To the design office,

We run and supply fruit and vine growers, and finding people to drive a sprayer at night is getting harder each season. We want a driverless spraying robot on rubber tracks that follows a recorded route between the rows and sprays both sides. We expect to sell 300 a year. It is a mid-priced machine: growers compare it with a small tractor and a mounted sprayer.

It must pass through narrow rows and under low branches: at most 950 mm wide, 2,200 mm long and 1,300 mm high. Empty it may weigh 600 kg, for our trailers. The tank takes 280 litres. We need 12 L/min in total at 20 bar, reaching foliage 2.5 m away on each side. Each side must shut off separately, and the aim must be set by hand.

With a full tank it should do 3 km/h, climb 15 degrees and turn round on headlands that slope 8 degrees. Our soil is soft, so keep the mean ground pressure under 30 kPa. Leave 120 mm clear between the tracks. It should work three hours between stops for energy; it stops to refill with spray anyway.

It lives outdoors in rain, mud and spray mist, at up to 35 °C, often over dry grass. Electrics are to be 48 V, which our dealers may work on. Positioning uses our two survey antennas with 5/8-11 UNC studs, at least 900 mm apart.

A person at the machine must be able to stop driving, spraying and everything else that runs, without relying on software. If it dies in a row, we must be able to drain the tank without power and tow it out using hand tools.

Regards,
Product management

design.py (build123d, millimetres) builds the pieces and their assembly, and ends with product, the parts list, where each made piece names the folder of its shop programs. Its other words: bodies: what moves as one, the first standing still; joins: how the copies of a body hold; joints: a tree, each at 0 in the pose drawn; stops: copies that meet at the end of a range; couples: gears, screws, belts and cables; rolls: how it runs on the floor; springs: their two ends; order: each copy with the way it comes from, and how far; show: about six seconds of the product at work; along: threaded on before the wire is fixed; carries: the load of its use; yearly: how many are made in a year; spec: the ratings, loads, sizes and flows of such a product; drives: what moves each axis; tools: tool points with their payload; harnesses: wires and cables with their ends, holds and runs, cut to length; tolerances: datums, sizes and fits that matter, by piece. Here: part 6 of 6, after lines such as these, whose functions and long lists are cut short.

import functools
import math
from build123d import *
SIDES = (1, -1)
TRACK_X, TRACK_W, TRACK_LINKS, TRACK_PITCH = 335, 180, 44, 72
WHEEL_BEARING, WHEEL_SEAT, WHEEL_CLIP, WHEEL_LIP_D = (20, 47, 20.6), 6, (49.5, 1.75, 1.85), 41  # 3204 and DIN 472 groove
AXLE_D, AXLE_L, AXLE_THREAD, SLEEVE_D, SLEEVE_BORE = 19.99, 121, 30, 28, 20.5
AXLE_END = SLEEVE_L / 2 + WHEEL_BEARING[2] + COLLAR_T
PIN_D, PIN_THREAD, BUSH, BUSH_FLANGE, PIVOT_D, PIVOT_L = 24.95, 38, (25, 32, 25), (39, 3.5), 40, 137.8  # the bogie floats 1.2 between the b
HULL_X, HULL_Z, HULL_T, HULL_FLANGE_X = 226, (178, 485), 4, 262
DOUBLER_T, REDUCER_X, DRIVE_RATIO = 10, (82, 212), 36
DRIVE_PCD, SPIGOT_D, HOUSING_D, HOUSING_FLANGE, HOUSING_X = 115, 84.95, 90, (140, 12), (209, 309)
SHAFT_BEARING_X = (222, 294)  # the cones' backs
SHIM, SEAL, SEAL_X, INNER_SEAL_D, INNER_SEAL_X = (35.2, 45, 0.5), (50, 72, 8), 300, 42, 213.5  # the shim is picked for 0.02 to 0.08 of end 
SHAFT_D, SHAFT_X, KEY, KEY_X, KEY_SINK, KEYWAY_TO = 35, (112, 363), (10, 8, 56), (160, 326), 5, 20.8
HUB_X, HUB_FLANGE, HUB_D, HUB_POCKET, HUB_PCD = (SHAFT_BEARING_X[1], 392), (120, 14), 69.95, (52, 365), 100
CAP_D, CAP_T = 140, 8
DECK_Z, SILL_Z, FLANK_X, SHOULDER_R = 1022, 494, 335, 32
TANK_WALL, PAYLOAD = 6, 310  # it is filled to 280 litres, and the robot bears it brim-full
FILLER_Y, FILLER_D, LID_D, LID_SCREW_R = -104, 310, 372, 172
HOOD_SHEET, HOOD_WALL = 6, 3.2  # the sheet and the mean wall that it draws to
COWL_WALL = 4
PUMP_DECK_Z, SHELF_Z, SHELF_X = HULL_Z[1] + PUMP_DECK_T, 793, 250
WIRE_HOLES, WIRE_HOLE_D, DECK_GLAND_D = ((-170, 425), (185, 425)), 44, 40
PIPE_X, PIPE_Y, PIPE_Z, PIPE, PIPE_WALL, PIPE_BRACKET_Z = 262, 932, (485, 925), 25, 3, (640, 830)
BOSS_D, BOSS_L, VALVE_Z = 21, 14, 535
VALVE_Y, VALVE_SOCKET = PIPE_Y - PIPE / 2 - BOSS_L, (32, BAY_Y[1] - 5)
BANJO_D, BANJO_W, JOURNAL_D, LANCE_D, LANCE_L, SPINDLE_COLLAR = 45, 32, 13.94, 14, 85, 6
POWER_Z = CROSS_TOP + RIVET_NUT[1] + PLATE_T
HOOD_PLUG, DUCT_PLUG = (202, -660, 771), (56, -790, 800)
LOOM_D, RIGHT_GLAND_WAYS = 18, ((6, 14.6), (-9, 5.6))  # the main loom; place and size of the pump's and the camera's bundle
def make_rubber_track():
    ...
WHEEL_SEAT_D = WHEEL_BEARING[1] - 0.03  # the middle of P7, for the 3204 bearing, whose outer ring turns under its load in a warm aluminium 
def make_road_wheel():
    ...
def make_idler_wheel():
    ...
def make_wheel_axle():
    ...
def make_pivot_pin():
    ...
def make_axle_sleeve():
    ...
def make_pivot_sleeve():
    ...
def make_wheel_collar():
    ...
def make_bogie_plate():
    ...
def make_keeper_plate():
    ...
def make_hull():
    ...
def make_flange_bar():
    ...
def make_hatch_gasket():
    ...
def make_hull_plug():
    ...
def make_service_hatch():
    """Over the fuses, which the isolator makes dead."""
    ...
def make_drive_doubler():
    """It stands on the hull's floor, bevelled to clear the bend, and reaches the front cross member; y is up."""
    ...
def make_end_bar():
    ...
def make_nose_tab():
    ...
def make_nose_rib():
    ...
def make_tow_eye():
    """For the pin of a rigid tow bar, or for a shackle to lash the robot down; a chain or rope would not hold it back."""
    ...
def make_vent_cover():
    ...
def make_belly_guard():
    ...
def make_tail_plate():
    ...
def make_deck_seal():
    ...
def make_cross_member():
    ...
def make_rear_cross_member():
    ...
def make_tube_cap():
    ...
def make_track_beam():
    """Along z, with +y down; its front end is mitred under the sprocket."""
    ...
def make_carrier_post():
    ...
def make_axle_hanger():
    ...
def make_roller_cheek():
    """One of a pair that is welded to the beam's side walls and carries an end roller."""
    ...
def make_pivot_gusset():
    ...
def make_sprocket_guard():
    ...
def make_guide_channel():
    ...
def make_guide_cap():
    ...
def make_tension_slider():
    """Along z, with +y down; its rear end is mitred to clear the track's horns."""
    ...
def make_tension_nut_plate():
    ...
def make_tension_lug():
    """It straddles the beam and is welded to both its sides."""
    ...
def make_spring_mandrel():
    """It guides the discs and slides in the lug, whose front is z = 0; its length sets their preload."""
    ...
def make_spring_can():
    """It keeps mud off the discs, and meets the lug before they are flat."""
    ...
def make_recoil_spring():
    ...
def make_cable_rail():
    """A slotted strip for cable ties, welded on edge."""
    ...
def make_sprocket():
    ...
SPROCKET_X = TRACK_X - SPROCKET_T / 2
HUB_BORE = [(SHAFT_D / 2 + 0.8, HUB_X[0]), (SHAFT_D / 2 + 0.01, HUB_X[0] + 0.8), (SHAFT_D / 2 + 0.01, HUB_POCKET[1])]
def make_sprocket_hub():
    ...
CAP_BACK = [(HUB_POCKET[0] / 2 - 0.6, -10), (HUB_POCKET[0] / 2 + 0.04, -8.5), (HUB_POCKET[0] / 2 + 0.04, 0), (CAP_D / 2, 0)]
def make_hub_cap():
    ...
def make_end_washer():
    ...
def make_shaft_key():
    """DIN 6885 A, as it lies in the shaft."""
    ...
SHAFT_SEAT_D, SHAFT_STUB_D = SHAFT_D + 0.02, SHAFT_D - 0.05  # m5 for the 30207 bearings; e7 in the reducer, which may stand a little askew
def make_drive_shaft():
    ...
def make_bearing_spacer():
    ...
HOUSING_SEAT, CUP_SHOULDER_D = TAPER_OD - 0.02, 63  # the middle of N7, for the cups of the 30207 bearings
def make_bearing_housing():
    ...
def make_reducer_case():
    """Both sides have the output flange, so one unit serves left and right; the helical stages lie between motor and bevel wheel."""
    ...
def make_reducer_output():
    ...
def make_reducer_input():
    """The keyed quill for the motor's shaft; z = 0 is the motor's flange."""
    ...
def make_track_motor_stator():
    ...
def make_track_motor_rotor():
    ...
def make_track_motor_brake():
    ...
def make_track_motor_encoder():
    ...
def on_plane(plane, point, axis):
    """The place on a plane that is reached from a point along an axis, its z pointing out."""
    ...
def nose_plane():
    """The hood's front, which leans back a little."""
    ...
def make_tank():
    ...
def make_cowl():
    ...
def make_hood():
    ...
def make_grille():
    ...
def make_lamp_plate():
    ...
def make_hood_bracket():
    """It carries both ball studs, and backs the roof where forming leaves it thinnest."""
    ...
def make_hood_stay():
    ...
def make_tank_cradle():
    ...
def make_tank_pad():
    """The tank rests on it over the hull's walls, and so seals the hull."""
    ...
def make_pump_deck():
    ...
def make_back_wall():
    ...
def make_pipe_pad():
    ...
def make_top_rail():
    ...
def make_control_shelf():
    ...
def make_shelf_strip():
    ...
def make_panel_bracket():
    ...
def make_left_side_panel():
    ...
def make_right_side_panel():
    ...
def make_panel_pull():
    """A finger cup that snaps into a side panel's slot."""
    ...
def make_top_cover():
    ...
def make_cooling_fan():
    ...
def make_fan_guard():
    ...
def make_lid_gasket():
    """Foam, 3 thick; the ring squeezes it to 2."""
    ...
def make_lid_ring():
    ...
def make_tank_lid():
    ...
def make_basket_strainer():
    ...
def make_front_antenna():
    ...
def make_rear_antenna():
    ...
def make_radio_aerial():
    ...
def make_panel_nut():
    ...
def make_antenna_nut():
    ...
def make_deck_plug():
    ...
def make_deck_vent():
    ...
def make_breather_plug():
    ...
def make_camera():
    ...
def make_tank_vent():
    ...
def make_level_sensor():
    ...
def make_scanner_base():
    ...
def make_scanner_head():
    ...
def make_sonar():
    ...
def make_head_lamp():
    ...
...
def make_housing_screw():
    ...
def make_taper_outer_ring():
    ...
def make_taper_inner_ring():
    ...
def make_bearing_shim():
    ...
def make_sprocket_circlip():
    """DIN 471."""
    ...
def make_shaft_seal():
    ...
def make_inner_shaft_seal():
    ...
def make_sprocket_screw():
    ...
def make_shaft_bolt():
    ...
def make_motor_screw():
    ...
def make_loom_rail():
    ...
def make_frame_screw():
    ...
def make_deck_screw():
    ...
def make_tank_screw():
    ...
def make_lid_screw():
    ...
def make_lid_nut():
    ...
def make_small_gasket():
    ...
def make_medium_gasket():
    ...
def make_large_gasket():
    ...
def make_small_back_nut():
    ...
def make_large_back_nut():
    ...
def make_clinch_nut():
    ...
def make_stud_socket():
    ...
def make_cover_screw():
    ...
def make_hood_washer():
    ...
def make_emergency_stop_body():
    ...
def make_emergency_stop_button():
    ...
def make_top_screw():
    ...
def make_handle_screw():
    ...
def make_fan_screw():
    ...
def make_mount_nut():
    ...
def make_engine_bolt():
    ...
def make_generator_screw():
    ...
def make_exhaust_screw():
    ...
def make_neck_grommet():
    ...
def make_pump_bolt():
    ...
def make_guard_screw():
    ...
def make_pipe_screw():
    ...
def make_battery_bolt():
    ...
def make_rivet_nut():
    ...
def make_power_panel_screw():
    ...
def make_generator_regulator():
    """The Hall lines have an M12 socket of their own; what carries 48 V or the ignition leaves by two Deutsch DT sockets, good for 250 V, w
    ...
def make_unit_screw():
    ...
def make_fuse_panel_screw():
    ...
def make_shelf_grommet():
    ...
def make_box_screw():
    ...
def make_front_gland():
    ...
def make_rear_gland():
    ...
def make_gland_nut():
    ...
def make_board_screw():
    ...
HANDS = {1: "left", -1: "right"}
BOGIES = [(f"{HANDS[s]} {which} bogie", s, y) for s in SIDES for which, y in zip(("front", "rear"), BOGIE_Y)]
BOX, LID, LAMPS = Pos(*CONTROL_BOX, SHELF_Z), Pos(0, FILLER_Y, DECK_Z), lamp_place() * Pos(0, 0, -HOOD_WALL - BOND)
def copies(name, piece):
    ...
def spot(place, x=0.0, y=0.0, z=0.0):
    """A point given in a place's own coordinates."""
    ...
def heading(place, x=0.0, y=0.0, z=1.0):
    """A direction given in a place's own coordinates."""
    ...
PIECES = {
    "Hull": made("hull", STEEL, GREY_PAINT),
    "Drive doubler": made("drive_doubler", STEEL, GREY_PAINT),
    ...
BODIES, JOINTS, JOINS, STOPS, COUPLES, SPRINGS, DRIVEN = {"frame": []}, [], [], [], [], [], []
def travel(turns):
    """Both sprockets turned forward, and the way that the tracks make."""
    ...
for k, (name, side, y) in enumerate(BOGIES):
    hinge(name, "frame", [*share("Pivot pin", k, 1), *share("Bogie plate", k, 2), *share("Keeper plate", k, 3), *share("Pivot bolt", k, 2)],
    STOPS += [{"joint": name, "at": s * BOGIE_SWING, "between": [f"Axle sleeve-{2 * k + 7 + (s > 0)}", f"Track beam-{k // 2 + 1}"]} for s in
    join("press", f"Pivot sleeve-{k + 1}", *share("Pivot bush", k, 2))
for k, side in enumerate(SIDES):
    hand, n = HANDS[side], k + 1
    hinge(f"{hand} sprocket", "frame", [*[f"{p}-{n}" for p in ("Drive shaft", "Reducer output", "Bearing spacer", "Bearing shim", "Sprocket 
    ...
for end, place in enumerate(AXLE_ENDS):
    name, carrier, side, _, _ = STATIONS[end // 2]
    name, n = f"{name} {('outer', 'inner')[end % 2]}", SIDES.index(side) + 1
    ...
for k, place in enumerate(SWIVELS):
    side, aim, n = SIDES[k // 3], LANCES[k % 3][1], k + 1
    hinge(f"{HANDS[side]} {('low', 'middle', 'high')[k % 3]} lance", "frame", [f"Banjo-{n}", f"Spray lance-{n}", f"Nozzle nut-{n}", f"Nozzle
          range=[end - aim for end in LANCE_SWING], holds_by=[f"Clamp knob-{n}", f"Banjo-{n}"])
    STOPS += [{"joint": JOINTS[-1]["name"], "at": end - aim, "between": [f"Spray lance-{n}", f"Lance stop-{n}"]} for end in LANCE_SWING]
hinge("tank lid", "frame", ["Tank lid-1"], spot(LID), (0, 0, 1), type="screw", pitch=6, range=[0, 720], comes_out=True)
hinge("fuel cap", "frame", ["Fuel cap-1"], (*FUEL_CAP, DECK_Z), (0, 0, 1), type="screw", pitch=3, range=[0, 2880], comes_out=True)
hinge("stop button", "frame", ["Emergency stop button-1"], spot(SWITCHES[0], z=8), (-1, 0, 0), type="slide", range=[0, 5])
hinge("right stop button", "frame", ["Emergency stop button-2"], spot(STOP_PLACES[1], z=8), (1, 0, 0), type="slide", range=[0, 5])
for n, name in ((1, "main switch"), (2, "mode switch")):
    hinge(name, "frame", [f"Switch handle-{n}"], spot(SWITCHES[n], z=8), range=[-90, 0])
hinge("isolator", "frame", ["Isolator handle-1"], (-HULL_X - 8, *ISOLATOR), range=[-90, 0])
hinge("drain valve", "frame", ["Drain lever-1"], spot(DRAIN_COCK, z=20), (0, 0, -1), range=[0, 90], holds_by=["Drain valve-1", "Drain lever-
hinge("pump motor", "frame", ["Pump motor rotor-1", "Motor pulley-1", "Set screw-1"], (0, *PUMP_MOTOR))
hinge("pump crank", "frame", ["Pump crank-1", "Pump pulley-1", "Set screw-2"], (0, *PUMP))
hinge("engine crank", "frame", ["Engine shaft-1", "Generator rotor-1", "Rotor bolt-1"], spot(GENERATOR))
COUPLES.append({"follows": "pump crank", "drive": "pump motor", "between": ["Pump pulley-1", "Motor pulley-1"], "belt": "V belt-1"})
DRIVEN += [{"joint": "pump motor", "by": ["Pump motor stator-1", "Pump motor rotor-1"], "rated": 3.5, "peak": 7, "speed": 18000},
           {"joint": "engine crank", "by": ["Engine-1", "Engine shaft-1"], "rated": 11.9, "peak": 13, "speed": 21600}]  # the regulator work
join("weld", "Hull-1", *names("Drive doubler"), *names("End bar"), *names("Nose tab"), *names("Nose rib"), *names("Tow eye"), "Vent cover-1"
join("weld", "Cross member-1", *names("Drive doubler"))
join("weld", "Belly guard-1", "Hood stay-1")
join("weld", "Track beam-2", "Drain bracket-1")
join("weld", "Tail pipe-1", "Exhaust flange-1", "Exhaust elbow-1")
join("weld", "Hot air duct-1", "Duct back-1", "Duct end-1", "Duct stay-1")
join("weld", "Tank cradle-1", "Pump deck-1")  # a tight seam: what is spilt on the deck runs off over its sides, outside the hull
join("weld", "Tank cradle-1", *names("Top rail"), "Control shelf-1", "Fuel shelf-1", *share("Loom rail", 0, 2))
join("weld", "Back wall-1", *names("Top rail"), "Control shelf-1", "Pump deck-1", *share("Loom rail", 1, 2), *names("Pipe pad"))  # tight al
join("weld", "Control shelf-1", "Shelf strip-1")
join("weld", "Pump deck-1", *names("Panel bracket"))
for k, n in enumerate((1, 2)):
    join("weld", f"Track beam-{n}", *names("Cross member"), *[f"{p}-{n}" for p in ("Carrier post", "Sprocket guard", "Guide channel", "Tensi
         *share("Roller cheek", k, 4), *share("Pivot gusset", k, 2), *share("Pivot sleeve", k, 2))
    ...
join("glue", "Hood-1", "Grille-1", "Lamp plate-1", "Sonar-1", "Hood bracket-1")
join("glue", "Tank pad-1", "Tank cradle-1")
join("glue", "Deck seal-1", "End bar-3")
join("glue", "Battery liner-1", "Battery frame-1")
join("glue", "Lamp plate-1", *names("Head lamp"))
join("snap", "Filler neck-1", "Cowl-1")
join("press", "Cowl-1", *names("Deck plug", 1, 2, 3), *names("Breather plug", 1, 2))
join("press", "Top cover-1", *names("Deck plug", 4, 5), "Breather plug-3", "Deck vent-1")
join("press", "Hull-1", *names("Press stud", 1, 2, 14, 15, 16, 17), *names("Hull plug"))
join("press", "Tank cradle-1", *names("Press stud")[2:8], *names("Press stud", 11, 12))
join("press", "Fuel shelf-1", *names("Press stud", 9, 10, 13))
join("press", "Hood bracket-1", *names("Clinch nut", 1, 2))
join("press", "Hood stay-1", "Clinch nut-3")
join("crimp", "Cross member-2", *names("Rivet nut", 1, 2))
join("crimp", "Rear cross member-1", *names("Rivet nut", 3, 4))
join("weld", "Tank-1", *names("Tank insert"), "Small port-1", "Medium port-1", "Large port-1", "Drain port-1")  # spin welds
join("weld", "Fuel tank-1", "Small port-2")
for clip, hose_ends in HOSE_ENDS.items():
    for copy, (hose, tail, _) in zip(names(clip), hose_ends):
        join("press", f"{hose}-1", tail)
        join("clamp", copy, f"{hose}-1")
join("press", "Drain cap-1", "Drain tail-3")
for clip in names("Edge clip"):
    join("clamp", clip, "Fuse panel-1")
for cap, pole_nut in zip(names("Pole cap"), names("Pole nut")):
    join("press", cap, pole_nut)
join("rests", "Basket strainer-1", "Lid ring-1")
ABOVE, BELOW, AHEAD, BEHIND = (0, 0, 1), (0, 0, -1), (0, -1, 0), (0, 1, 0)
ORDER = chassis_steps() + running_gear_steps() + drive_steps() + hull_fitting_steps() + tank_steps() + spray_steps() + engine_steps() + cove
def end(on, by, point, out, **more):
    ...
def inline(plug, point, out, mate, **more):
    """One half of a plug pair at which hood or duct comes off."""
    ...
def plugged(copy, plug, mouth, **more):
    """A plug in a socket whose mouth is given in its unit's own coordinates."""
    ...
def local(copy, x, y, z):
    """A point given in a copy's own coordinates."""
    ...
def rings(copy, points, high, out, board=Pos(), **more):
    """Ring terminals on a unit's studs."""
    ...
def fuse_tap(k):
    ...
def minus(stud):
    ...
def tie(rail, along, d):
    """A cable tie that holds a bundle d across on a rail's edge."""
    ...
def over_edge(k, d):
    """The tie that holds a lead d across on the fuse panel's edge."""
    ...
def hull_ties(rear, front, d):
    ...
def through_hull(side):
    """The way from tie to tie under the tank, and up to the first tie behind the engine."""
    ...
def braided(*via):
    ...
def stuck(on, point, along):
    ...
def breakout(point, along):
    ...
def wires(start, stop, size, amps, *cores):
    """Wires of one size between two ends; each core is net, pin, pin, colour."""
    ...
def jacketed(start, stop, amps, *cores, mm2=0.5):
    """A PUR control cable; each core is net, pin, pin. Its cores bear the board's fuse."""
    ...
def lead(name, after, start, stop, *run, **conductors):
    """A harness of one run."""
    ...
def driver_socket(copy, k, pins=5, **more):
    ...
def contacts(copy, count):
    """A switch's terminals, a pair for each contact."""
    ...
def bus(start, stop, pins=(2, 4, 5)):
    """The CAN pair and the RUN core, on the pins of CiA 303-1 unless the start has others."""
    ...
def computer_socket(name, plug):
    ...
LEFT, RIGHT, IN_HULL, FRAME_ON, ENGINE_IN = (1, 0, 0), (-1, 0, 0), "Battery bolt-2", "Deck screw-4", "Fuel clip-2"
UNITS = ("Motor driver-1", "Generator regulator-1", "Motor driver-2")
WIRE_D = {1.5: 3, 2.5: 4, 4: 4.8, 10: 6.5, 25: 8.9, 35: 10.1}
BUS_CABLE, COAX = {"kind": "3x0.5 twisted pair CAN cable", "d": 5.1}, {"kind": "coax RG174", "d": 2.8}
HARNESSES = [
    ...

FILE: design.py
    {"name": "Pump motor", "after": FRAME_ON,
     "ends": {"block": rings("Fuse block-1", BLOCK_STUDS[3:], BLOCK_H, ABOVE), "bar": minus(BAR_REAR[0]), "jacket": {"by": "strip", "at": [-75, 340, 412], "along": [-0.5, 0.87, 0]}, "driver": driver_socket(UNITS[2], 2),
              **{name: plugged("Pump motor stator-1", plug, PUMP_SOCKETS[name][1], exit=list(RIGHT), after="Guard screw-2") for name, plug in (("power", "M23 6"), ("bus", "M12 5"))}},
     "holds": {"fork": breakout((-163, 425, 455), ABOVE), "deck": {"by": "Right deck gland-1", "at": local("Right deck gland-1", RIGHT_GLAND_WAYS[0][0], 0, 16), "along": list(ABOVE), "after": "Right deck gland-1"},
               **{f"p{k}": stuck("Power panel-1", (-190, y, POWER_Z + 2.6), BEHIND) for k, y in enumerate((190, 295, 400))}, **over_edge(3, WIRE_D[4])},
     "runs": [["block", 59, "edge", 125, "jacket"], ["bar", 210, "jacket"], ["jacket", 140, "fork", 54, "deck", 210, "power"], ["deck", 215, "bus"], ["driver", 82, "p0", 107, "p1", 107, "p2", 250, [-175, 452, 340], "fork"]],
     "wires": [*wires("block", "jacket", "4 mm2 silicone", 25, ("+48V pump", 1, 1, "red")), *wires("bar", "jacket", "4 mm2 silicone", 25, ("GND", 1, 2, "black"))],
     "cables": [{"kind": "2x4 silicone cable", "d": 10, "from": "jacket", "to": "power", "cores": [["+48V pump", "1", "1", "red", 25], ["GND", "2", "2", "black", 25]]}, bus("driver", "bus")]},
    {"name": "Main loom", "after": "@cowl",
     "ends": {"board": {"board": "Controller board-1", "ref": "J1", "fitted_in_place": True}, "bus": driver_socket(UNITS[0], 1, after=FRAME_ON),
              "level": end("Level sensor-1", "M12 4", local("Level sensor-1", 0, 0, 45), BEHIND, exit=list(ABOVE)),
              "converter": plugged("Converter-1", "Deutsch 4", CONVERTER_SOCKET, after=FRAME_ON), "coil": plugged("Contactor-1", "Deutsch 2", COIL_SOCKET, after=FRAME_ON),
              "stop": contacts("Emergency stop body-1", 3), "right": contacts("Emergency stop body-2", 3), "main": contacts("Switch body-1", 2), "mode": contacts("Switch body-2", 1),
              "magneto": plugged("Engine covers-1", "Deutsch 4", MAGNETO_SOCKET, keyed="wedge coding"),
              "marker": end("Marker lamp-1", "M8 3", local("Marker lamp-1", 0, 0, -12), RIGHT), "hood": inline("Deutsch 6", HOOD_PLUG, BEHIND, "Hood loom.plug")},
     "holds": {"gland": {"by": "Front gland-1", "at": local("Front gland-1", 0, 0, 21), "along": list(AHEAD)}, "drop": breakout((*WIRE_HOLES[1], 700), BELOW),
               "deck": {"by": "Left deck gland-1", "at": local("Left deck gland-1", 0, 0, 16), "along": list(BELOW)},
               **hull_ties("Cable rail-2", "Cable rail-1", LOOM_D), "t1": tie("Loom rail-1", -130, 16.5), "t2": tie("Loom rail-1", -50, 15), "t3": tie("Loom rail-1", 70, 14.5),
               **{f"r{k}": stuck("Cowl-1", (x, -560, DECK_Z - COWL_WALL - 5.2), RIGHT) for k, x in enumerate((150, -150))},
               **{f"p{k}": {**stuck("Power panel-1", (105 * (1 - k), 192, POWER_Z + 2.5), RIGHT), "after": FRAME_ON} for k in range(2)}},
     "runs": [["board", 60, "gland"], braided("gland", 255, [135, 465, 835], [180, 430, 815], "drop", 193, "deck", 160, *through_hull(1)),
              ["drop", 175, "level"], ["converter", 200, [160, 375, 390], "h0"], ["h0", 288, "bus"], ["h0", 300, [180, 225, 340], [155, 195, 245], "p0", 108, "p1", 77, "coil"],
              ["t1", 190, "hood"], ["t1", 175, "magneto"], ["t1", 83, "t2", 124, "t3", 145, [235, -600, 890], "stop"], ["t2", 160, [235, -600, 790], "main"], ["t2", 120, "mode"], ["t3", 170, [245, -585, 950], "marker"],
              braided("t3", 240, [236, -556, 950], "r0", 303, "r1", 235, [-225, -585, 990], [-250, -630, 925], "right")],
     "cables": [jacketed("board", "converter", 5, ("VIN", 1, 1), ("GND", 13, 2), mm2=0.75), jacketed("converter", "main", 0.05, ("ENABLE", 3, 1), ("ENABLE RETURN", 4, 2)), bus("board", "bus", (24, 2, 14)),
                jacketed("board", "stop", 1, ("+12V", 3, 1), ("+12V", 11, 3)), jacketed("board", "coil", 0.5, ("STOP", 16, 1), ("COIL", 4, 2)), jacketed("board", "right", 1, ("STOP", 15, 2), ("RUN", 23, 4)),
                jacketed("stop", "right", 1, ("STOP LINK", 2, 1), ("RUN LINK", 4, 3)), jacketed("stop", "right", 0.1, ("MAGNETO", 5, 5), ("ENGINE EARTH", 6, 6)),
                jacketed("magneto", "stop", 0.1, ("MAGNETO", 1, 5), ("ENGINE EARTH", 2, 6)), jacketed("magneto", "main", 0.1, ("MAGNETO", 3, 3), ("ENGINE EARTH", 4, 4)),
                jacketed("board", "marker", 0.1, ("+12V", 5, 1), ("MARKER", 17, 3)), jacketed("board", "mode", 0.01, ("MODE", 19, 1), ("GND", 7, 2)),
                jacketed("board", "level", 0.02, ("+12V", 8, 1), ("LEVEL", 22, 3)),
                jacketed("board", "hood", 0.8, ("+12V", 6, 1), ("LAMPS", 18, 2), ("+12V", 10, 3), ("GND", 9, 4), ("SONAR", 20, 5), ("RANGE", 21, 6))]},
    lead("Converter plus", IN_HULL, end("Converter-1", "lead", local("Converter-1", -45, 0, 20), RIGHT), fuse_tap(0), 260, "edge", 47, holds=over_edge(6, WIRE_D[1.5]),
         wires=wires("a", "b", "1.5 mm2", 3, ("+48V fused", 1, 1, "red"))),

    lead("Converter minus", IN_HULL, end("Converter-1", "lead", local("Converter-1", -12, -23, 26), AHEAD), minus(BAR_REAR[2]), 95,
         wires=wires("a", "b", "1.5 mm2", 3, ("GND", 1, 1, "black"))),
    {"name": "Hood loom", "after": "@hood",
     "ends": {"plug": inline("Deutsch 6", HOOD_PLUG, AHEAD, "Main loom.hood"), "sonar": end("Sonar-1", "lead", local("Sonar-1", 54, 0, -20), LEFT),
              "range": end("Scanner base-1", "lead", local("Scanner base-1", 0, 0, -16), BEHIND),
              **{f"lamp{n}": end(f"Head lamp-{n}", "Superseal 2", local(f"Head lamp-{n}", 0, 0, -30), heading(LAMPS, z=-1), row=list(ABOVE)) for n in (1, 2, 3)}},
     "holds": {"fork": breakout((HOOD_PLUG[0], -750, HOOD_PLUG[2]), AHEAD), "low": stuck("Hood-1", spot(on_plane(nose_plane(), (130, 0, 552), "y"), z=-HOOD_WALL - 5.5), RIGHT),
               "roof": stuck("Hood-1", (132, -815, DECK_Z - HOOD_WALL - 5.7), RIGHT)},
     "runs": [["plug", 67, "fork"], braided("fork", 320, [205, -805, 850], [185, -815, 985], "roof"), ["roof", 92, "lamp3"], ["lamp3", 140, "lamp2"], ["lamp2", 140, "lamp1"],
              braided("fork", 360, [205, -830, 680], [185, -915, 565], "low"), ["low", 90, "sonar"], ["low", 255, [80, -890, 505], [35, -825, 455], "range"]],
     "cables": [*[jacketed(a, b, 0.8, ("+12V", 1, 1), ("LAMPS", 2, 2)) for a, b in (("plug", "lamp3"), ("lamp3", "lamp2"), ("lamp2", "lamp1"))],
                *[jacketed("plug", name, 0.2, ("+12V", 3, 1), ("GND", 4, 2), (name.upper(), pin, 3)) for name, pin in (("sonar", 5), ("range", 6))]]},
    {"name": "Rear loom", "after": "Navigation computer-1",
     "ends": {"board": {"board": "Controller board-1", "ref": "J2", "fitted_in_place": True}, "computer": computer_socket("supply", "M12 5"),
              **{f"fan{n}": end(f"Cooling fan-{n}", "Superseal 2", local(f"Cooling fan-{n}", 74, 0, -14), BEHIND) for n in (1, 2)},
              **{f"valve{n}": end(f"Section valve-{n}", "M8 3", (s * PIPE_X, VALVE_SOCKET[1], VALVE_Z + VALVE_SOCKET[0]), AHEAD, exit=list(ABOVE), keyed="lead lengths") for n, s in zip((1, 2), SIDES)}},
     "holds": {"gland": {"by": "Rear gland-1", "at": local("Rear gland-1", 0, 0, 21), "along": list(BEHIND)}, "fork": breakout(local("Rear gland-1", 0, 0, 55), BEHIND),
               **{f"s{k}": stuck("Control shelf-1", (x, 825, SHELF_Z + d / 2), RIGHT) for k, (x, d) in enumerate(((20, 12), (232, 10), (-232, 10), (-95, 10)))},
               **{f"{name}{n}": tie(f"Loom rail-{n + 2}", along, d) for n in (1, 2) for name, along, d in (("high", 80, 5), ("low", -100, 5))}},
     "runs": [["board", 61, "gland", 35, "fork"], braided("fork", 156, "s1"), braided("fork", 125, "s0", 118, "s3", 140, "s2"), ["s0", 155, "computer"],
              *[run for n in (1, 2) for run in ([f"s{n}", 109, f"high{n}", 200, f"fan{n}"], [f"s{n}", 145, f"low{n}", 130, f"valve{n}"])]],
     "cables": [{**jacketed("board", "computer", 1.7, ("+12V", 1, 2), ("GND", 7, 3), ("CANH", 6, 4), ("CANL", 12, 5)), "kind": "4x0.5 twisted pair CAN cable"},
                *[jacketed("board", f"fan{n}", 0.25, ("STOP", n + 1, 1), ("FANS", n + 7, 2)) for n in (1, 2)],
                *[jacketed("board", f"valve{n}", 0.7, ("+12V", n + 3, 1), (f"VALVE{n}", n + 9, 3)) for n in (1, 2)]]},
    {"name": "Camera and front antenna", "after": "@cowl",
     "ends": {"video": computer_socket("camera", "M12 4"), "receiver": computer_socket("front", "SMA"),
              "camera": end("Camera-1", "M8 4", local("Camera-1", 0, 0, -22), BEHIND, exit=list(BELOW)), "antenna": end("Front antenna-1", "SMA", local("Front antenna-1", 0, 0, -16), BELOW)},
     "holds": {"rear": breakout((-178, 425, 760), BELOW), "deck": {"by": "Right deck gland-1", "at": local("Right deck gland-1", RIGHT_GLAND_WAYS[1][0], 0, 16), "along": list(BELOW)},
               **hull_ties("Cable rail-4", "Cable rail-3", 7), **{f"t{k + 2}": tie("Loom rail-2", 130 * k, 7) for k in (-1, 0, 1)}},
     "runs": [["video", 160, [-166, 465, 830], [-178, 430, 815], "rear", 254, "deck", 160, *through_hull(-1), 133, "t2", 133, "t3", 335, [-190, -600, 960], [-50, -630, 975], "camera"],
              ["receiver", 195, [-150, 470, 830], [-174, 430, 815], "rear"], ["t3", 372, [-195, -570, 975], [-50, -590, 985], "antenna"]],
     "cables": [{"kind": "USB cable", "d": 3.5, "from": "video", "to": "camera", "amps": 0.3}, {**COAX, "from": "receiver", "to": "antenna"}]},
    lead("Rear antenna", "@top", computer_socket("rear", "SMA"), end("Rear antenna-1", "SMA", local("Rear antenna-1", 0, 0, -16), BELOW), 260, cables=[{**COAX, "from": "a", "to": "b"}]),
    lead("Radio aerial", "@top", computer_socket("radio", "SMA"), end("Radio aerial-1", "SMA", local("Radio aerial-1", 0, 0, -16), BELOW), 260, cables=[{**COAX, "from": "a", "to": "b"}]),
]


# Close fits

def fits(face, *features):
    """A piece's seating face, and its close sizes: each a point on a diameter's skin with its band on the size as drawn, or on a face with its plus and minus. The first is the second datum."""
    return {"general": "ISO 2768-mK", "datums": [list(face), list(features[0][0])],
            "features": [{"at": list(point), **({"size": band, "ra": 0.8} if isinstance(band, str) else {"place": band})} for point, band in features]}


TOLERANCES = {
    **{wheel: fits((WHEEL_LIP_D / 2 + 1, 0, WHEEL_SEAT), ((WHEEL_SEAT_D / 2, 0, WHEEL_SEAT + 7), "JS7")) for wheel in ("Road wheel", "Idler wheel")},
    "Wheel axle": fits((8, 0, AXLE_L / 2), ((AXLE_D / 2, 0, 0), "h6")),
    "Pivot sleeve": fits((BUSH[1] / 2 + 2, 0, PIVOT_L / 2), ((BUSH[1] / 2, 0, PIVOT_L / 2 - 10), "H7"), ((BUSH[1] / 2 + 2, 0, -PIVOT_L / 2), 0.1)),
    "Pivot pin": fits((9, 0, AXLE_END), ((PIN_D / 2, 0, 0), "h7"), ((9, 0, -AXLE_END), 0.1)),
    "Bearing housing": fits((DRIVE_PCD / 2, 0, HULL_X), ((HOUSING_SEAT / 2, 0, SHAFT_BEARING_X[0] + 8), "JS7"), ((SPIGOT_D / 2, 0, REDUCER_X[1]), "h7")),
    "Drive shaft": fits((19, 0, SHAFT_BEARING_X[0]), ((SHAFT_SEAT_D / 2, 0, SHAFT_BEARING_X[0] + 8), "h5"), ((-SHAFT_STUB_D / 2, 0, KEY_X[0]), "h7"), ((-SHAFT_D / 2, 0, KEY_X[1]), "h6")),
    "Sprocket hub": fits((HUB_PCD / 2, 0, SPROCKET_X), ((-HUB_BORE[-1][0], 0, SPROCKET_X), "H7"), ((HUB_POCKET[0] / 2, 0, HUB_X[1] - 5), "H7"),
                         ((SEAL[0] / 2, 0, SEAL_X + 4), "h9"), ((HUB_D / 2, 0, TRACK_X), "h8")),
    "Banjo": fits((-15, 0, BANJO_W / 2), *[((-7, 0, s * (BANJO_W / 2 - 4)), "H8") for s in SIDES]),
    "Swivel spindle": fits((9, 0, SPINDLE_COLLAR), ((0, JOURNAL_D / 2, BANJO_MID), "h8"), *[((O_RING_GROOVE[0] / 2, 0, z), "h9") for z in O_RING_Z]),
    "Hub cap": fits((CAP_D / 4, 0, 0), ((CAP_BACK[1][0], 0, -4), "h7")),
}

if __name__ == "__main__":
    assembly = Compound(children=[
        *copies("Hull", make_hull()),  # Hull
        *copies("Drive doubler", make_drive_doubler()),  # Drive doubler
        *copies("End bar", make_end_bar()),  # End bar
        *copies("Nose tab", make_nose_tab()),  # Nose tab
        *copies("Nose rib", make_nose_rib()),  # Nose rib
        *copies("Tow eye", make_tow_eye()),  # Tow eye
        *copies("Vent cover", make_vent_cover()),  # Vent cover
        *copies("Flange bar", make_flange_bar()),  # Flange bar
        *copies("Tray ledge", make_tray_ledge()),  # Tray ledge
        *copies("Cross member", make_cross_member()),  # Cross member
        *copies("Rear cross member", make_rear_cross_member()),  # Rear cross member
        *copies("Tube cap", make_tube_cap()),  # Tube cap
        *copies("Track beam", make_track_beam()),  # Track beam
        *copies("Carrier post", make_carrier_post()),  # Carrier post
        *copies("Axle hanger", make_axle_hanger()),  # Axle hanger
        *copies("Roller cheek", make_roller_cheek()),  # Roller cheek
        *copies("Pivot gusset", make_pivot_gusset()),  # Pivot gusset
        *copies("Pivot sleeve", make_pivot_sleeve()),  # Pivot sleeve
        *copies("Sprocket guard", make_sprocket_guard()),  # Sprocket guard
        *copies("Guide channel", make_guide_channel()),  # Guide channel
        *copies("Guide cap", make_guide_cap()),  # Guide cap
        *copies("Tension lug", make_tension_lug()),  # Tension lug
        *copies("Cable rail", make_cable_rail()),  # Cable rail
        *copies("Tension slider", make_tension_slider()),  # Tension slider
        *copies("Tension nut plate", make_tension_nut_plate()),  # Tension nut plate
        *copies("Tension screw", make_tension_screw()),  # Tension screw
        *copies("Tension jam nut", make_tension_jam_nut()),  # Tension jam nut
        *copies("Spring mandrel", make_spring_mandrel()),  # Spring mandrel
        *copies("Spring can", make_spring_can()),  # Spring can
        *copies("Recoil spring", make_recoil_spring()),  # Recoil spring
        *copies("Thrust washer", make_thrust_washer()),  # Thrust washer
        *copies("Belly guard", make_belly_guard()),  # Belly guard
        *copies("Hood stay", make_hood_stay()),  # Hood stay
        *copies("Tail plate", make_tail_plate()),  # Tail plate
        *copies("Deck seal", make_deck_seal()),  # Deck seal
        *copies("Service hatch", make_service_hatch()),  # Service hatch
        *copies("Hatch gasket", make_hatch_gasket()),  # Hatch gasket
        *copies("Hull plug", make_hull_plug()),  # Hull plug
        *copies("Press stud", make_press_stud()),  # Press stud
        *copies("Flange nut", make_flange_nut()),  # Flange nut
        *copies("Rubber track", make_rubber_track()),  # Rubber track
        *copies("Axle sleeve", make_axle_sleeve()),  # Axle sleeve
        *copies("Wheel axle", make_wheel_axle()),  # Wheel axle
        *copies("Road wheel", make_road_wheel()),  # Road wheel
        *copies("Idler wheel", make_idler_wheel()),  # Idler wheel
        *copies("Wheel bearing inner", make_wheel_bearing_inner()),  # Wheel bearing inner
        *copies("Wheel bearing outer", make_wheel_bearing_outer()),  # Wheel bearing outer
        *copies("Wheel circlip", make_wheel_circlip()),  # Wheel circlip
        *copies("Wheel collar", make_wheel_collar()),  # Wheel collar
        *copies("Pivot bush", make_pivot_bush()),  # Pivot bush
        *copies("Pivot pin", make_pivot_pin()),  # Pivot pin
        *copies("Bogie plate", make_bogie_plate()),  # Bogie plate
        *copies("Keeper plate", make_keeper_plate()),  # Keeper plate
        *copies("Axle bolt", make_axle_bolt()),  # Axle bolt
        *copies("Pivot bolt", make_pivot_bolt()),  # Pivot bolt
        *copies("Bearing housing", make_bearing_housing()),  # Bearing housing
        *copies("Housing screw", make_housing_screw()),  # Housing screw
        *copies("Drive shaft", make_drive_shaft()),  # Drive shaft
        *copies("Shaft key", make_shaft_key()),  # Shaft key
        *copies("Shaft bearing inner", make_taper_inner_ring()),  # Shaft bearing inner
        *copies("Shaft bearing outer", make_taper_outer_ring()),  # Shaft bearing outer
        *copies("Bearing spacer", make_bearing_spacer()),  # Bearing spacer
        *copies("Bearing shim", make_bearing_shim()),  # Bearing shim
        *copies("Shaft seal", make_shaft_seal()),  # Shaft seal
        *copies("Inner shaft seal", make_inner_shaft_seal()),  # Inner shaft seal
        *copies("Sprocket hub", make_sprocket_hub()),  # Sprocket hub
        *copies("Sprocket", make_sprocket()),  # Sprocket
        *copies("Sprocket circlip", make_sprocket_circlip()),  # Sprocket circlip
        *copies("Sprocket screw", make_sprocket_screw()),  # Sprocket screw
        *copies("End washer", make_end_washer()),  # End washer
        *copies("Shaft bolt", make_shaft_bolt()),  # Shaft bolt
        *copies("Hub cap", make_hub_cap()),  # Hub cap
        *copies("Reducer case", make_reducer_case()),  # Reducer case
        *copies("Reducer output", make_reducer_output()),  # Reducer output
        *copies("Reducer input", make_reducer_input()),  # Reducer input
        *copies("Track motor stator", make_track_motor_stator()),  # Track motor stator
        *copies("Track motor rotor", make_track_motor_rotor()),  # Track motor rotor
        *copies("Track motor brake", make_track_motor_brake()),  # Track motor brake
        *copies("Track motor encoder", make_track_motor_encoder()),  # Track motor encoder
        *copies("Motor screw", make_motor_screw()),  # Motor screw
        *copies("Tank cradle", make_tank_cradle()),  # Tank cradle
        *copies("Pump deck", make_pump_deck()),  # Pump deck
        *copies("Back wall", make_back_wall()),  # Back wall
        *copies("Top rail", make_top_rail()),  # Top rail
        *copies("Pipe pad", make_pipe_pad()),  # Pipe pad
        *copies("Control shelf", make_control_shelf()),  # Control shelf
        *copies("Shelf strip", make_shelf_strip()),  # Shelf strip
        *copies("Fuel shelf", make_fuel_shelf()),  # Fuel shelf
        *copies("Loom rail", make_loom_rail()),  # Loom rail
        *copies("Panel bracket", make_panel_bracket()),  # Panel bracket
        *copies("Frame screw", make_frame_screw()),  # Frame screw
        *copies("Deck screw", make_deck_screw()),  # Deck screw
        *copies("Tank screw", make_tank_screw()),  # Tank screw
        *copies("Tank washer", make_tank_washer()),  # Tank washer
        *copies("Tank pin", make_tank_pin()),  # Tank pin
        *copies("Tank pad", make_tank_pad()),  # Tank pad
        *copies("Tank", make_tank()),  # Tank
        *copies("Tank insert", make_tank_insert()),  # Tank insert
        *copies("Small port", make_small_port()),  # Small port
        *copies("Medium port", make_medium_port()),  # Medium port
        *copies("Large port", make_large_port()),  # Large port
        *copies("Drain port", make_drain_port()),  # Drain port
        *copies("Drain valve", make_drain_valve()),  # Drain valve
        *copies("Drain lever", make_drain_lever()),  # Drain lever
        *copies("Drain tail", make_drain_tail()),  # Drain tail
        *copies("Drain cap", make_drain_cap()),  # Drain cap
        *copies("Drain hose", make_drain_hose()),  # Drain hose
        *copies("Drain bracket", make_drain_bracket()),  # Drain bracket
        *copies("Drain grommet", make_drain_grommet()),  # Drain grommet
        *copies("Lid ring", make_lid_ring()),  # Lid ring
        *copies("Lid gasket", make_lid_gasket()),  # Lid gasket
        *copies("Lid screw", make_lid_screw()),  # Lid screw
        *copies("Lid nut", make_lid_nut()),  # Lid nut
        *copies("Small gasket", make_small_gasket()),  # Small gasket
        *copies("Medium gasket", make_medium_gasket()),  # Medium gasket
        *copies("Large gasket", make_large_gasket()),  # Large gasket
        *copies("Small back nut", make_small_back_nut()),  # Small back nut
        *copies("Large back nut", make_large_back_nut()),  # Large back nut
        *copies("Dip foot", make_dip_foot()),  # Dip foot
        *copies("Dip hose", make_dip_hose()),  # Dip hose
        *copies("Basket strainer", make_basket_strainer()),  # Basket strainer
        *copies("Tank lid", make_tank_lid()),  # Tank lid
        *copies("Tank vent", make_tank_vent()),  # Tank vent
        *copies("Level sensor", make_level_sensor()),  # Level sensor
        *copies("Gauge elbow", make_gauge_elbow()),  # Gauge elbow
        *copies("Sight tube", make_sight_tube()),  # Sight tube
        *copies("Cowl", make_cowl()),  # Cowl
        *copies("Hood", make_hood()),  # Hood
        *copies("Grille", make_grille()),  # Grille
        *copies("Lamp plate", make_lamp_plate()),  # Lamp plate
        *copies("Head lamp", make_head_lamp()),  # Head lamp
        *copies("Lamp bezel", make_lamp_bezel()),  # Lamp bezel
        *copies("Sonar", make_sonar()),  # Sonar
        *copies("Scanner base", make_scanner_base()),  # Scanner base
        *copies("Scanner head", make_scanner_head()),  # Scanner head
        *copies("Hood bracket", make_hood_bracket()),  # Hood bracket
        *copies("Clinch nut", make_clinch_nut()),  # Clinch nut
        *copies("Ball stud", make_ball_stud()),  # Ball stud
        *copies("Stud socket", make_stud_socket()),  # Stud socket
        *copies("Cover screw", make_cover_screw()),  # Cover screw
        *copies("Hood washer", make_hood_washer()),  # Hood washer
        *copies("Front antenna", make_front_antenna()),  # Front antenna
        *copies("Rear antenna", make_rear_antenna()),  # Rear antenna
        *copies("Antenna nut", make_antenna_nut()),  # Antenna nut
        *copies("Radio aerial", make_radio_aerial()),  # Radio aerial
        *copies("Camera", make_camera()),  # Camera
        *copies("Panel nut", make_panel_nut()),  # Panel nut
        *copies("Deck plug", make_deck_plug()),  # Deck plug
        *copies("Deck vent", make_deck_vent()),  # Deck vent
        *copies("Breather plug", make_breather_plug()),  # Breather plug
        *copies("Marker lamp", make_marker_lamp()),  # Marker lamp
        *copies("Marker lens", make_marker_lens()),  # Marker lens
        *copies("Emergency stop body", make_emergency_stop_body()),  # Emergency stop body
        *copies("Emergency stop button", make_emergency_stop_button()),  # Emergency stop button
        *copies("Switch body", make_switch_body()),  # Switch body
        *copies("Switch handle", make_switch_handle()),  # Switch handle
        *copies("Switch nut", make_switch_nut()),  # Switch nut
        *copies("Left side panel", make_left_side_panel()),  # Left side panel
        *copies("Right side panel", make_right_side_panel()),  # Right side panel
        *copies("Panel pull", make_panel_pull()),  # Panel pull
        *copies("Top cover", make_top_cover()),  # Top cover
        *copies("Top screw", make_top_screw()),  # Top screw
        *copies("Cover handle", make_cover_handle()),  # Cover handle
        *copies("Handle screw", make_handle_screw()),  # Handle screw
        *copies("Cooling fan", make_cooling_fan()),  # Cooling fan
        *copies("Fan guard", make_fan_guard()),  # Fan guard
        *copies("Fan screw", make_fan_screw()),  # Fan screw
        *copies("Engine tray", make_engine_tray()),  # Engine tray
        *copies("Engine mount", make_engine_mount()),  # Engine mount
        *copies("Engine plate", make_engine_plate()),  # Engine plate
        *copies("Mount nut", make_mount_nut()),  # Mount nut
        *copies("Engine", make_engine()),  # Engine
        *copies("Engine covers", make_engine_covers()),  # Engine covers
        *copies("Engine shaft", make_engine_shaft()),  # Engine shaft
        *copies("Engine bolt", make_engine_bolt()),  # Engine bolt
        *copies("Generator stator", make_generator_stator()),  # Generator stator
        *copies("Generator rotor", make_generator_rotor()),  # Generator rotor
        *copies("Generator screw", make_generator_screw()),  # Generator screw
        *copies("Rotor bolt", make_rotor_bolt()),  # Rotor bolt
        *copies("Tail pipe", make_tail_pipe()),  # Tail pipe
        *copies("Exhaust flange", make_exhaust_flange()),  # Exhaust flange
        *copies("Exhaust elbow", make_exhaust_elbow()),  # Exhaust elbow
        *copies("Spark arrestor", make_spark_arrestor()),  # Spark arrestor
        *copies("Exhaust screw", make_exhaust_screw()),  # Exhaust screw
        *copies("Hot air duct", make_hot_air_duct()),  # Hot air duct
        *copies("Duct back", make_duct_back()),  # Duct back
        *copies("Duct end", make_duct_end()),  # Duct end
        *copies("Duct stay", make_duct_stay()),  # Duct stay
        *copies("Duct fan", make_duct_fan()),  # Duct fan
        *copies("Duct fan screw", make_duct_fan_screw()),  # Duct fan screw
        *copies("Fuel tank", make_fuel_tank()),  # Fuel tank
        *copies("Fuel strap", make_fuel_strap()),  # Fuel strap
        *copies("Fuel tap", make_fuel_tap()),  # Fuel tap
        *copies("Fuel hose", make_fuel_hose()),  # Fuel hose
        *copies("Neck grommet", make_neck_grommet()),  # Neck grommet
        *copies("Filler neck", make_filler_neck()),  # Filler neck
        *copies("Fuel cap", make_fuel_cap()),  # Fuel cap
        *copies("Pump", make_pump()),  # Pump
        *copies("Pump crank", make_pump_crank()),  # Pump crank
        *copies("Pump motor stator", make_pump_motor_stator()),  # Pump motor stator
        *copies("Pump motor rotor", make_pump_motor_rotor()),  # Pump motor rotor
        *copies("Pump bolt", make_pump_bolt()),  # Pump bolt
        *copies("Motor pulley", make_motor_pulley()),  # Motor pulley
        *copies("Pump pulley", make_pump_pulley()),  # Pump pulley
        *copies("Set screw", make_set_screw()),  # Set screw
        *copies("V belt", make_v_belt()),  # V belt
        *copies("Belt guard", make_belt_guard()),  # Belt guard
        *copies("Guard screw", make_guard_screw()),  # Guard screw
        *copies("Suction filter", make_suction_filter()),  # Suction filter
        *copies("Regulator", make_regulator()),  # Regulator
        *copies("Return tail", make_return_tail()),  # Return tail
        *copies("Agitator elbow", make_agitator_elbow()),  # Agitator elbow
        *copies("Agitator pipe", make_agitator_pipe()),  # Agitator pipe
        *copies("Agitator jet", make_agitator_jet()),  # Agitator jet
        *copies("Suction hose", make_suction_hose()),  # Suction hose
        *copies("Return hose", make_return_hose()),  # Return hose
        *copies("Left pressure hose", make_left_pressure_hose()),  # Left pressure hose
        *copies("Right pressure hose", make_right_pressure_hose()),  # Right pressure hose
        *copies("Suction clip", make_suction_clip()),  # Suction clip
        *copies("Dip clip", make_dip_clip()),  # Dip clip
        *copies("Pressure clip", make_pressure_clip()),  # Pressure clip
        *copies("Gauge clip", make_gauge_clip()),  # Gauge clip
        *copies("Fuel clip", make_fuel_clip()),  # Fuel clip
        *copies("Section valve", make_section_valve()),  # Section valve
        *copies("Valve lock nut", make_valve_lock_nut()),  # Valve lock nut
        *copies("Spray pipe", make_spray_pipe()),  # Spray pipe
        *copies("Pipe cap", make_pipe_cap()),  # Pipe cap
        *copies("Pipe boss", make_pipe_boss()),  # Pipe boss
        *copies("Lance stop", make_lance_stop()),  # Lance stop
        *copies("Pipe bracket", make_pipe_bracket()),  # Pipe bracket
        *copies("Pipe screw", make_pipe_screw()),  # Pipe screw
        *copies("Swivel spindle", make_swivel_spindle()),  # Swivel spindle
        *copies("O ring", make_o_ring()),  # O ring
        *copies("Banjo", make_banjo()),  # Banjo
        *copies("Spray lance", make_spray_lance()),  # Spray lance
        *copies("Nozzle nut", make_nozzle_nut()),  # Nozzle nut
        *copies("Nozzle", make_nozzle()),  # Nozzle
        *copies("Clamp knob", make_clamp_knob()),  # Clamp knob
        *copies("Battery frame", make_battery_frame()),  # Battery frame
        *copies("Battery liner", make_battery_liner()),  # Battery liner
        *copies("Battery", make_battery()),  # Battery
        *copies("Battery clamp", make_battery_clamp()),  # Battery clamp
        *copies("Battery bolt", make_battery_bolt()),  # Battery bolt
        *copies("Power panel", make_power_panel()),  # Power panel
        *copies("Rivet nut", make_rivet_nut()),  # Rivet nut
        *copies("Power panel screw", make_power_panel_screw()),  # Power panel screw
        *copies("Motor driver", make_motor_driver()),  # Motor driver
        *copies("Generator regulator", make_generator_regulator()),  # Generator regulator
        *copies("Fuse panel", make_fuse_panel()),  # Fuse panel
        *copies("Fuse panel screw", make_fuse_panel_screw()),  # Fuse panel screw
        *copies("Edge clip", make_edge_clip()),  # Edge clip
        *copies("Fuse block", make_fuse_block()),  # Fuse block
        *copies("Minus bar", make_minus_bar()),  # Minus bar
        *copies("Contactor", make_contactor()),  # Contactor
        *copies("Main fuse", make_main_fuse()),  # Main fuse
        *copies("Converter", make_converter()),  # Converter
        *copies("Isolator body", make_isolator_body()),  # Isolator body
        *copies("Isolator handle", make_isolator_handle()),  # Isolator handle
        *copies("Charging socket", make_charging_socket()),  # Charging socket
        *copies("Battery sensor", make_battery_sensor()),  # Battery sensor
        *copies("Pole nut", make_pole_nut()),  # Pole nut
        *copies("Pole cap", make_pole_cap()),  # Pole cap
        *copies("Hull fan", make_hull_fan()),  # Hull fan
        *copies("Cover post", make_cover_post()),  # Cover post
        *copies("Terminal cover", make_terminal_cover()),  # Terminal cover
        *copies("Terminal screw", make_terminal_screw()),  # Terminal screw
        *copies("Right deck gland", make_right_deck_gland()),  # Right deck gland
        *copies("Left deck gland", make_left_deck_gland()),  # Left deck gland
        *copies("Deck gland nut", make_deck_gland_nut()),  # Deck gland nut
        *copies("Unit screw", make_unit_screw()),  # Unit screw
        *copies("Shelf grommet", make_shelf_grommet()),  # Shelf grommet
        *copies("Navigation computer", make_navigation_computer()),  # Navigation computer
        *copies("Control box", make_control_box()),  # Control box
        *copies("Control box lid", make_control_box_lid()),  # Control box lid
        *copies("Box screw", make_box_screw()),  # Box screw
        *copies("Front gland", make_front_gland()),  # Front gland
        *copies("Rear gland", make_rear_gland()),  # Rear gland
        *copies("Gland nut", make_gland_nut()),  # Gland nut
        *copies("Controller board", make_controller_board()),  # Controller board
        *copies("Board screw", make_board_screw()),  # Board screw
    ])

product = {
    "name": "Tracked agricultural spraying robot",
    "yearly": 300,
    "pieces": PIECES,
    "bodies": BODIES,
    "joints": JOINTS,
    "joins": JOINS,
    "stops": STOPS,
    "couples": COUPLES,
    "springs": SPRINGS,
    "drives": DRIVEN,
    "rolls": {"along": [0, -1, 0], "wheels": []},
    "harnesses": HARNESSES,
    "order": ORDER,
    "tolerances": TOLERANCES,
    "tools": [{"on": "Tank-1", "at": [0, FILLER_Y, SILL_Z + TANK_WALL], "payload_kg": PAYLOAD}],
    "carries": [{"on": ["Tank pad-1"], "newtons": 10 * PAYLOAD}],
    "show": [{"move": {"engine crank": 720, **{f"{hand} {which} lance": angle for hand in HANDS.values() for which, angle in (("low", -35), ("middle", -30), ("high", 70))}}, "seconds": 1.5},
             {"move": {**travel(2), "pump motor": 2160, "engine crank": 2880}, "seconds": 3, "steady": True},
             {"move": {**travel(2.25), **{name: 4 for name, _, _ in BOGIES}, "pump motor": 2520, "engine crank": 3240}, "seconds": 0.5},
             {"move": {**travel(1.25), **{name: 0 for name, _, _ in BOGIES}, "engine crank": 4320}, "seconds": 1.5}],
    "spec": {"grams": 450000, "size": [850, 1974, 1156], "volts": 48, "use": "vehicle, outdoor, wet",
             "loads": [{"in": "Spray pipe-1", "bar": 25}],
             "flows": [{"of": "water", "bar": 20, "in": local("Section valve-1", 0, 0, 20), "out": local("Nozzle-1", 0, 0, 16), "bore": 3}]},
}
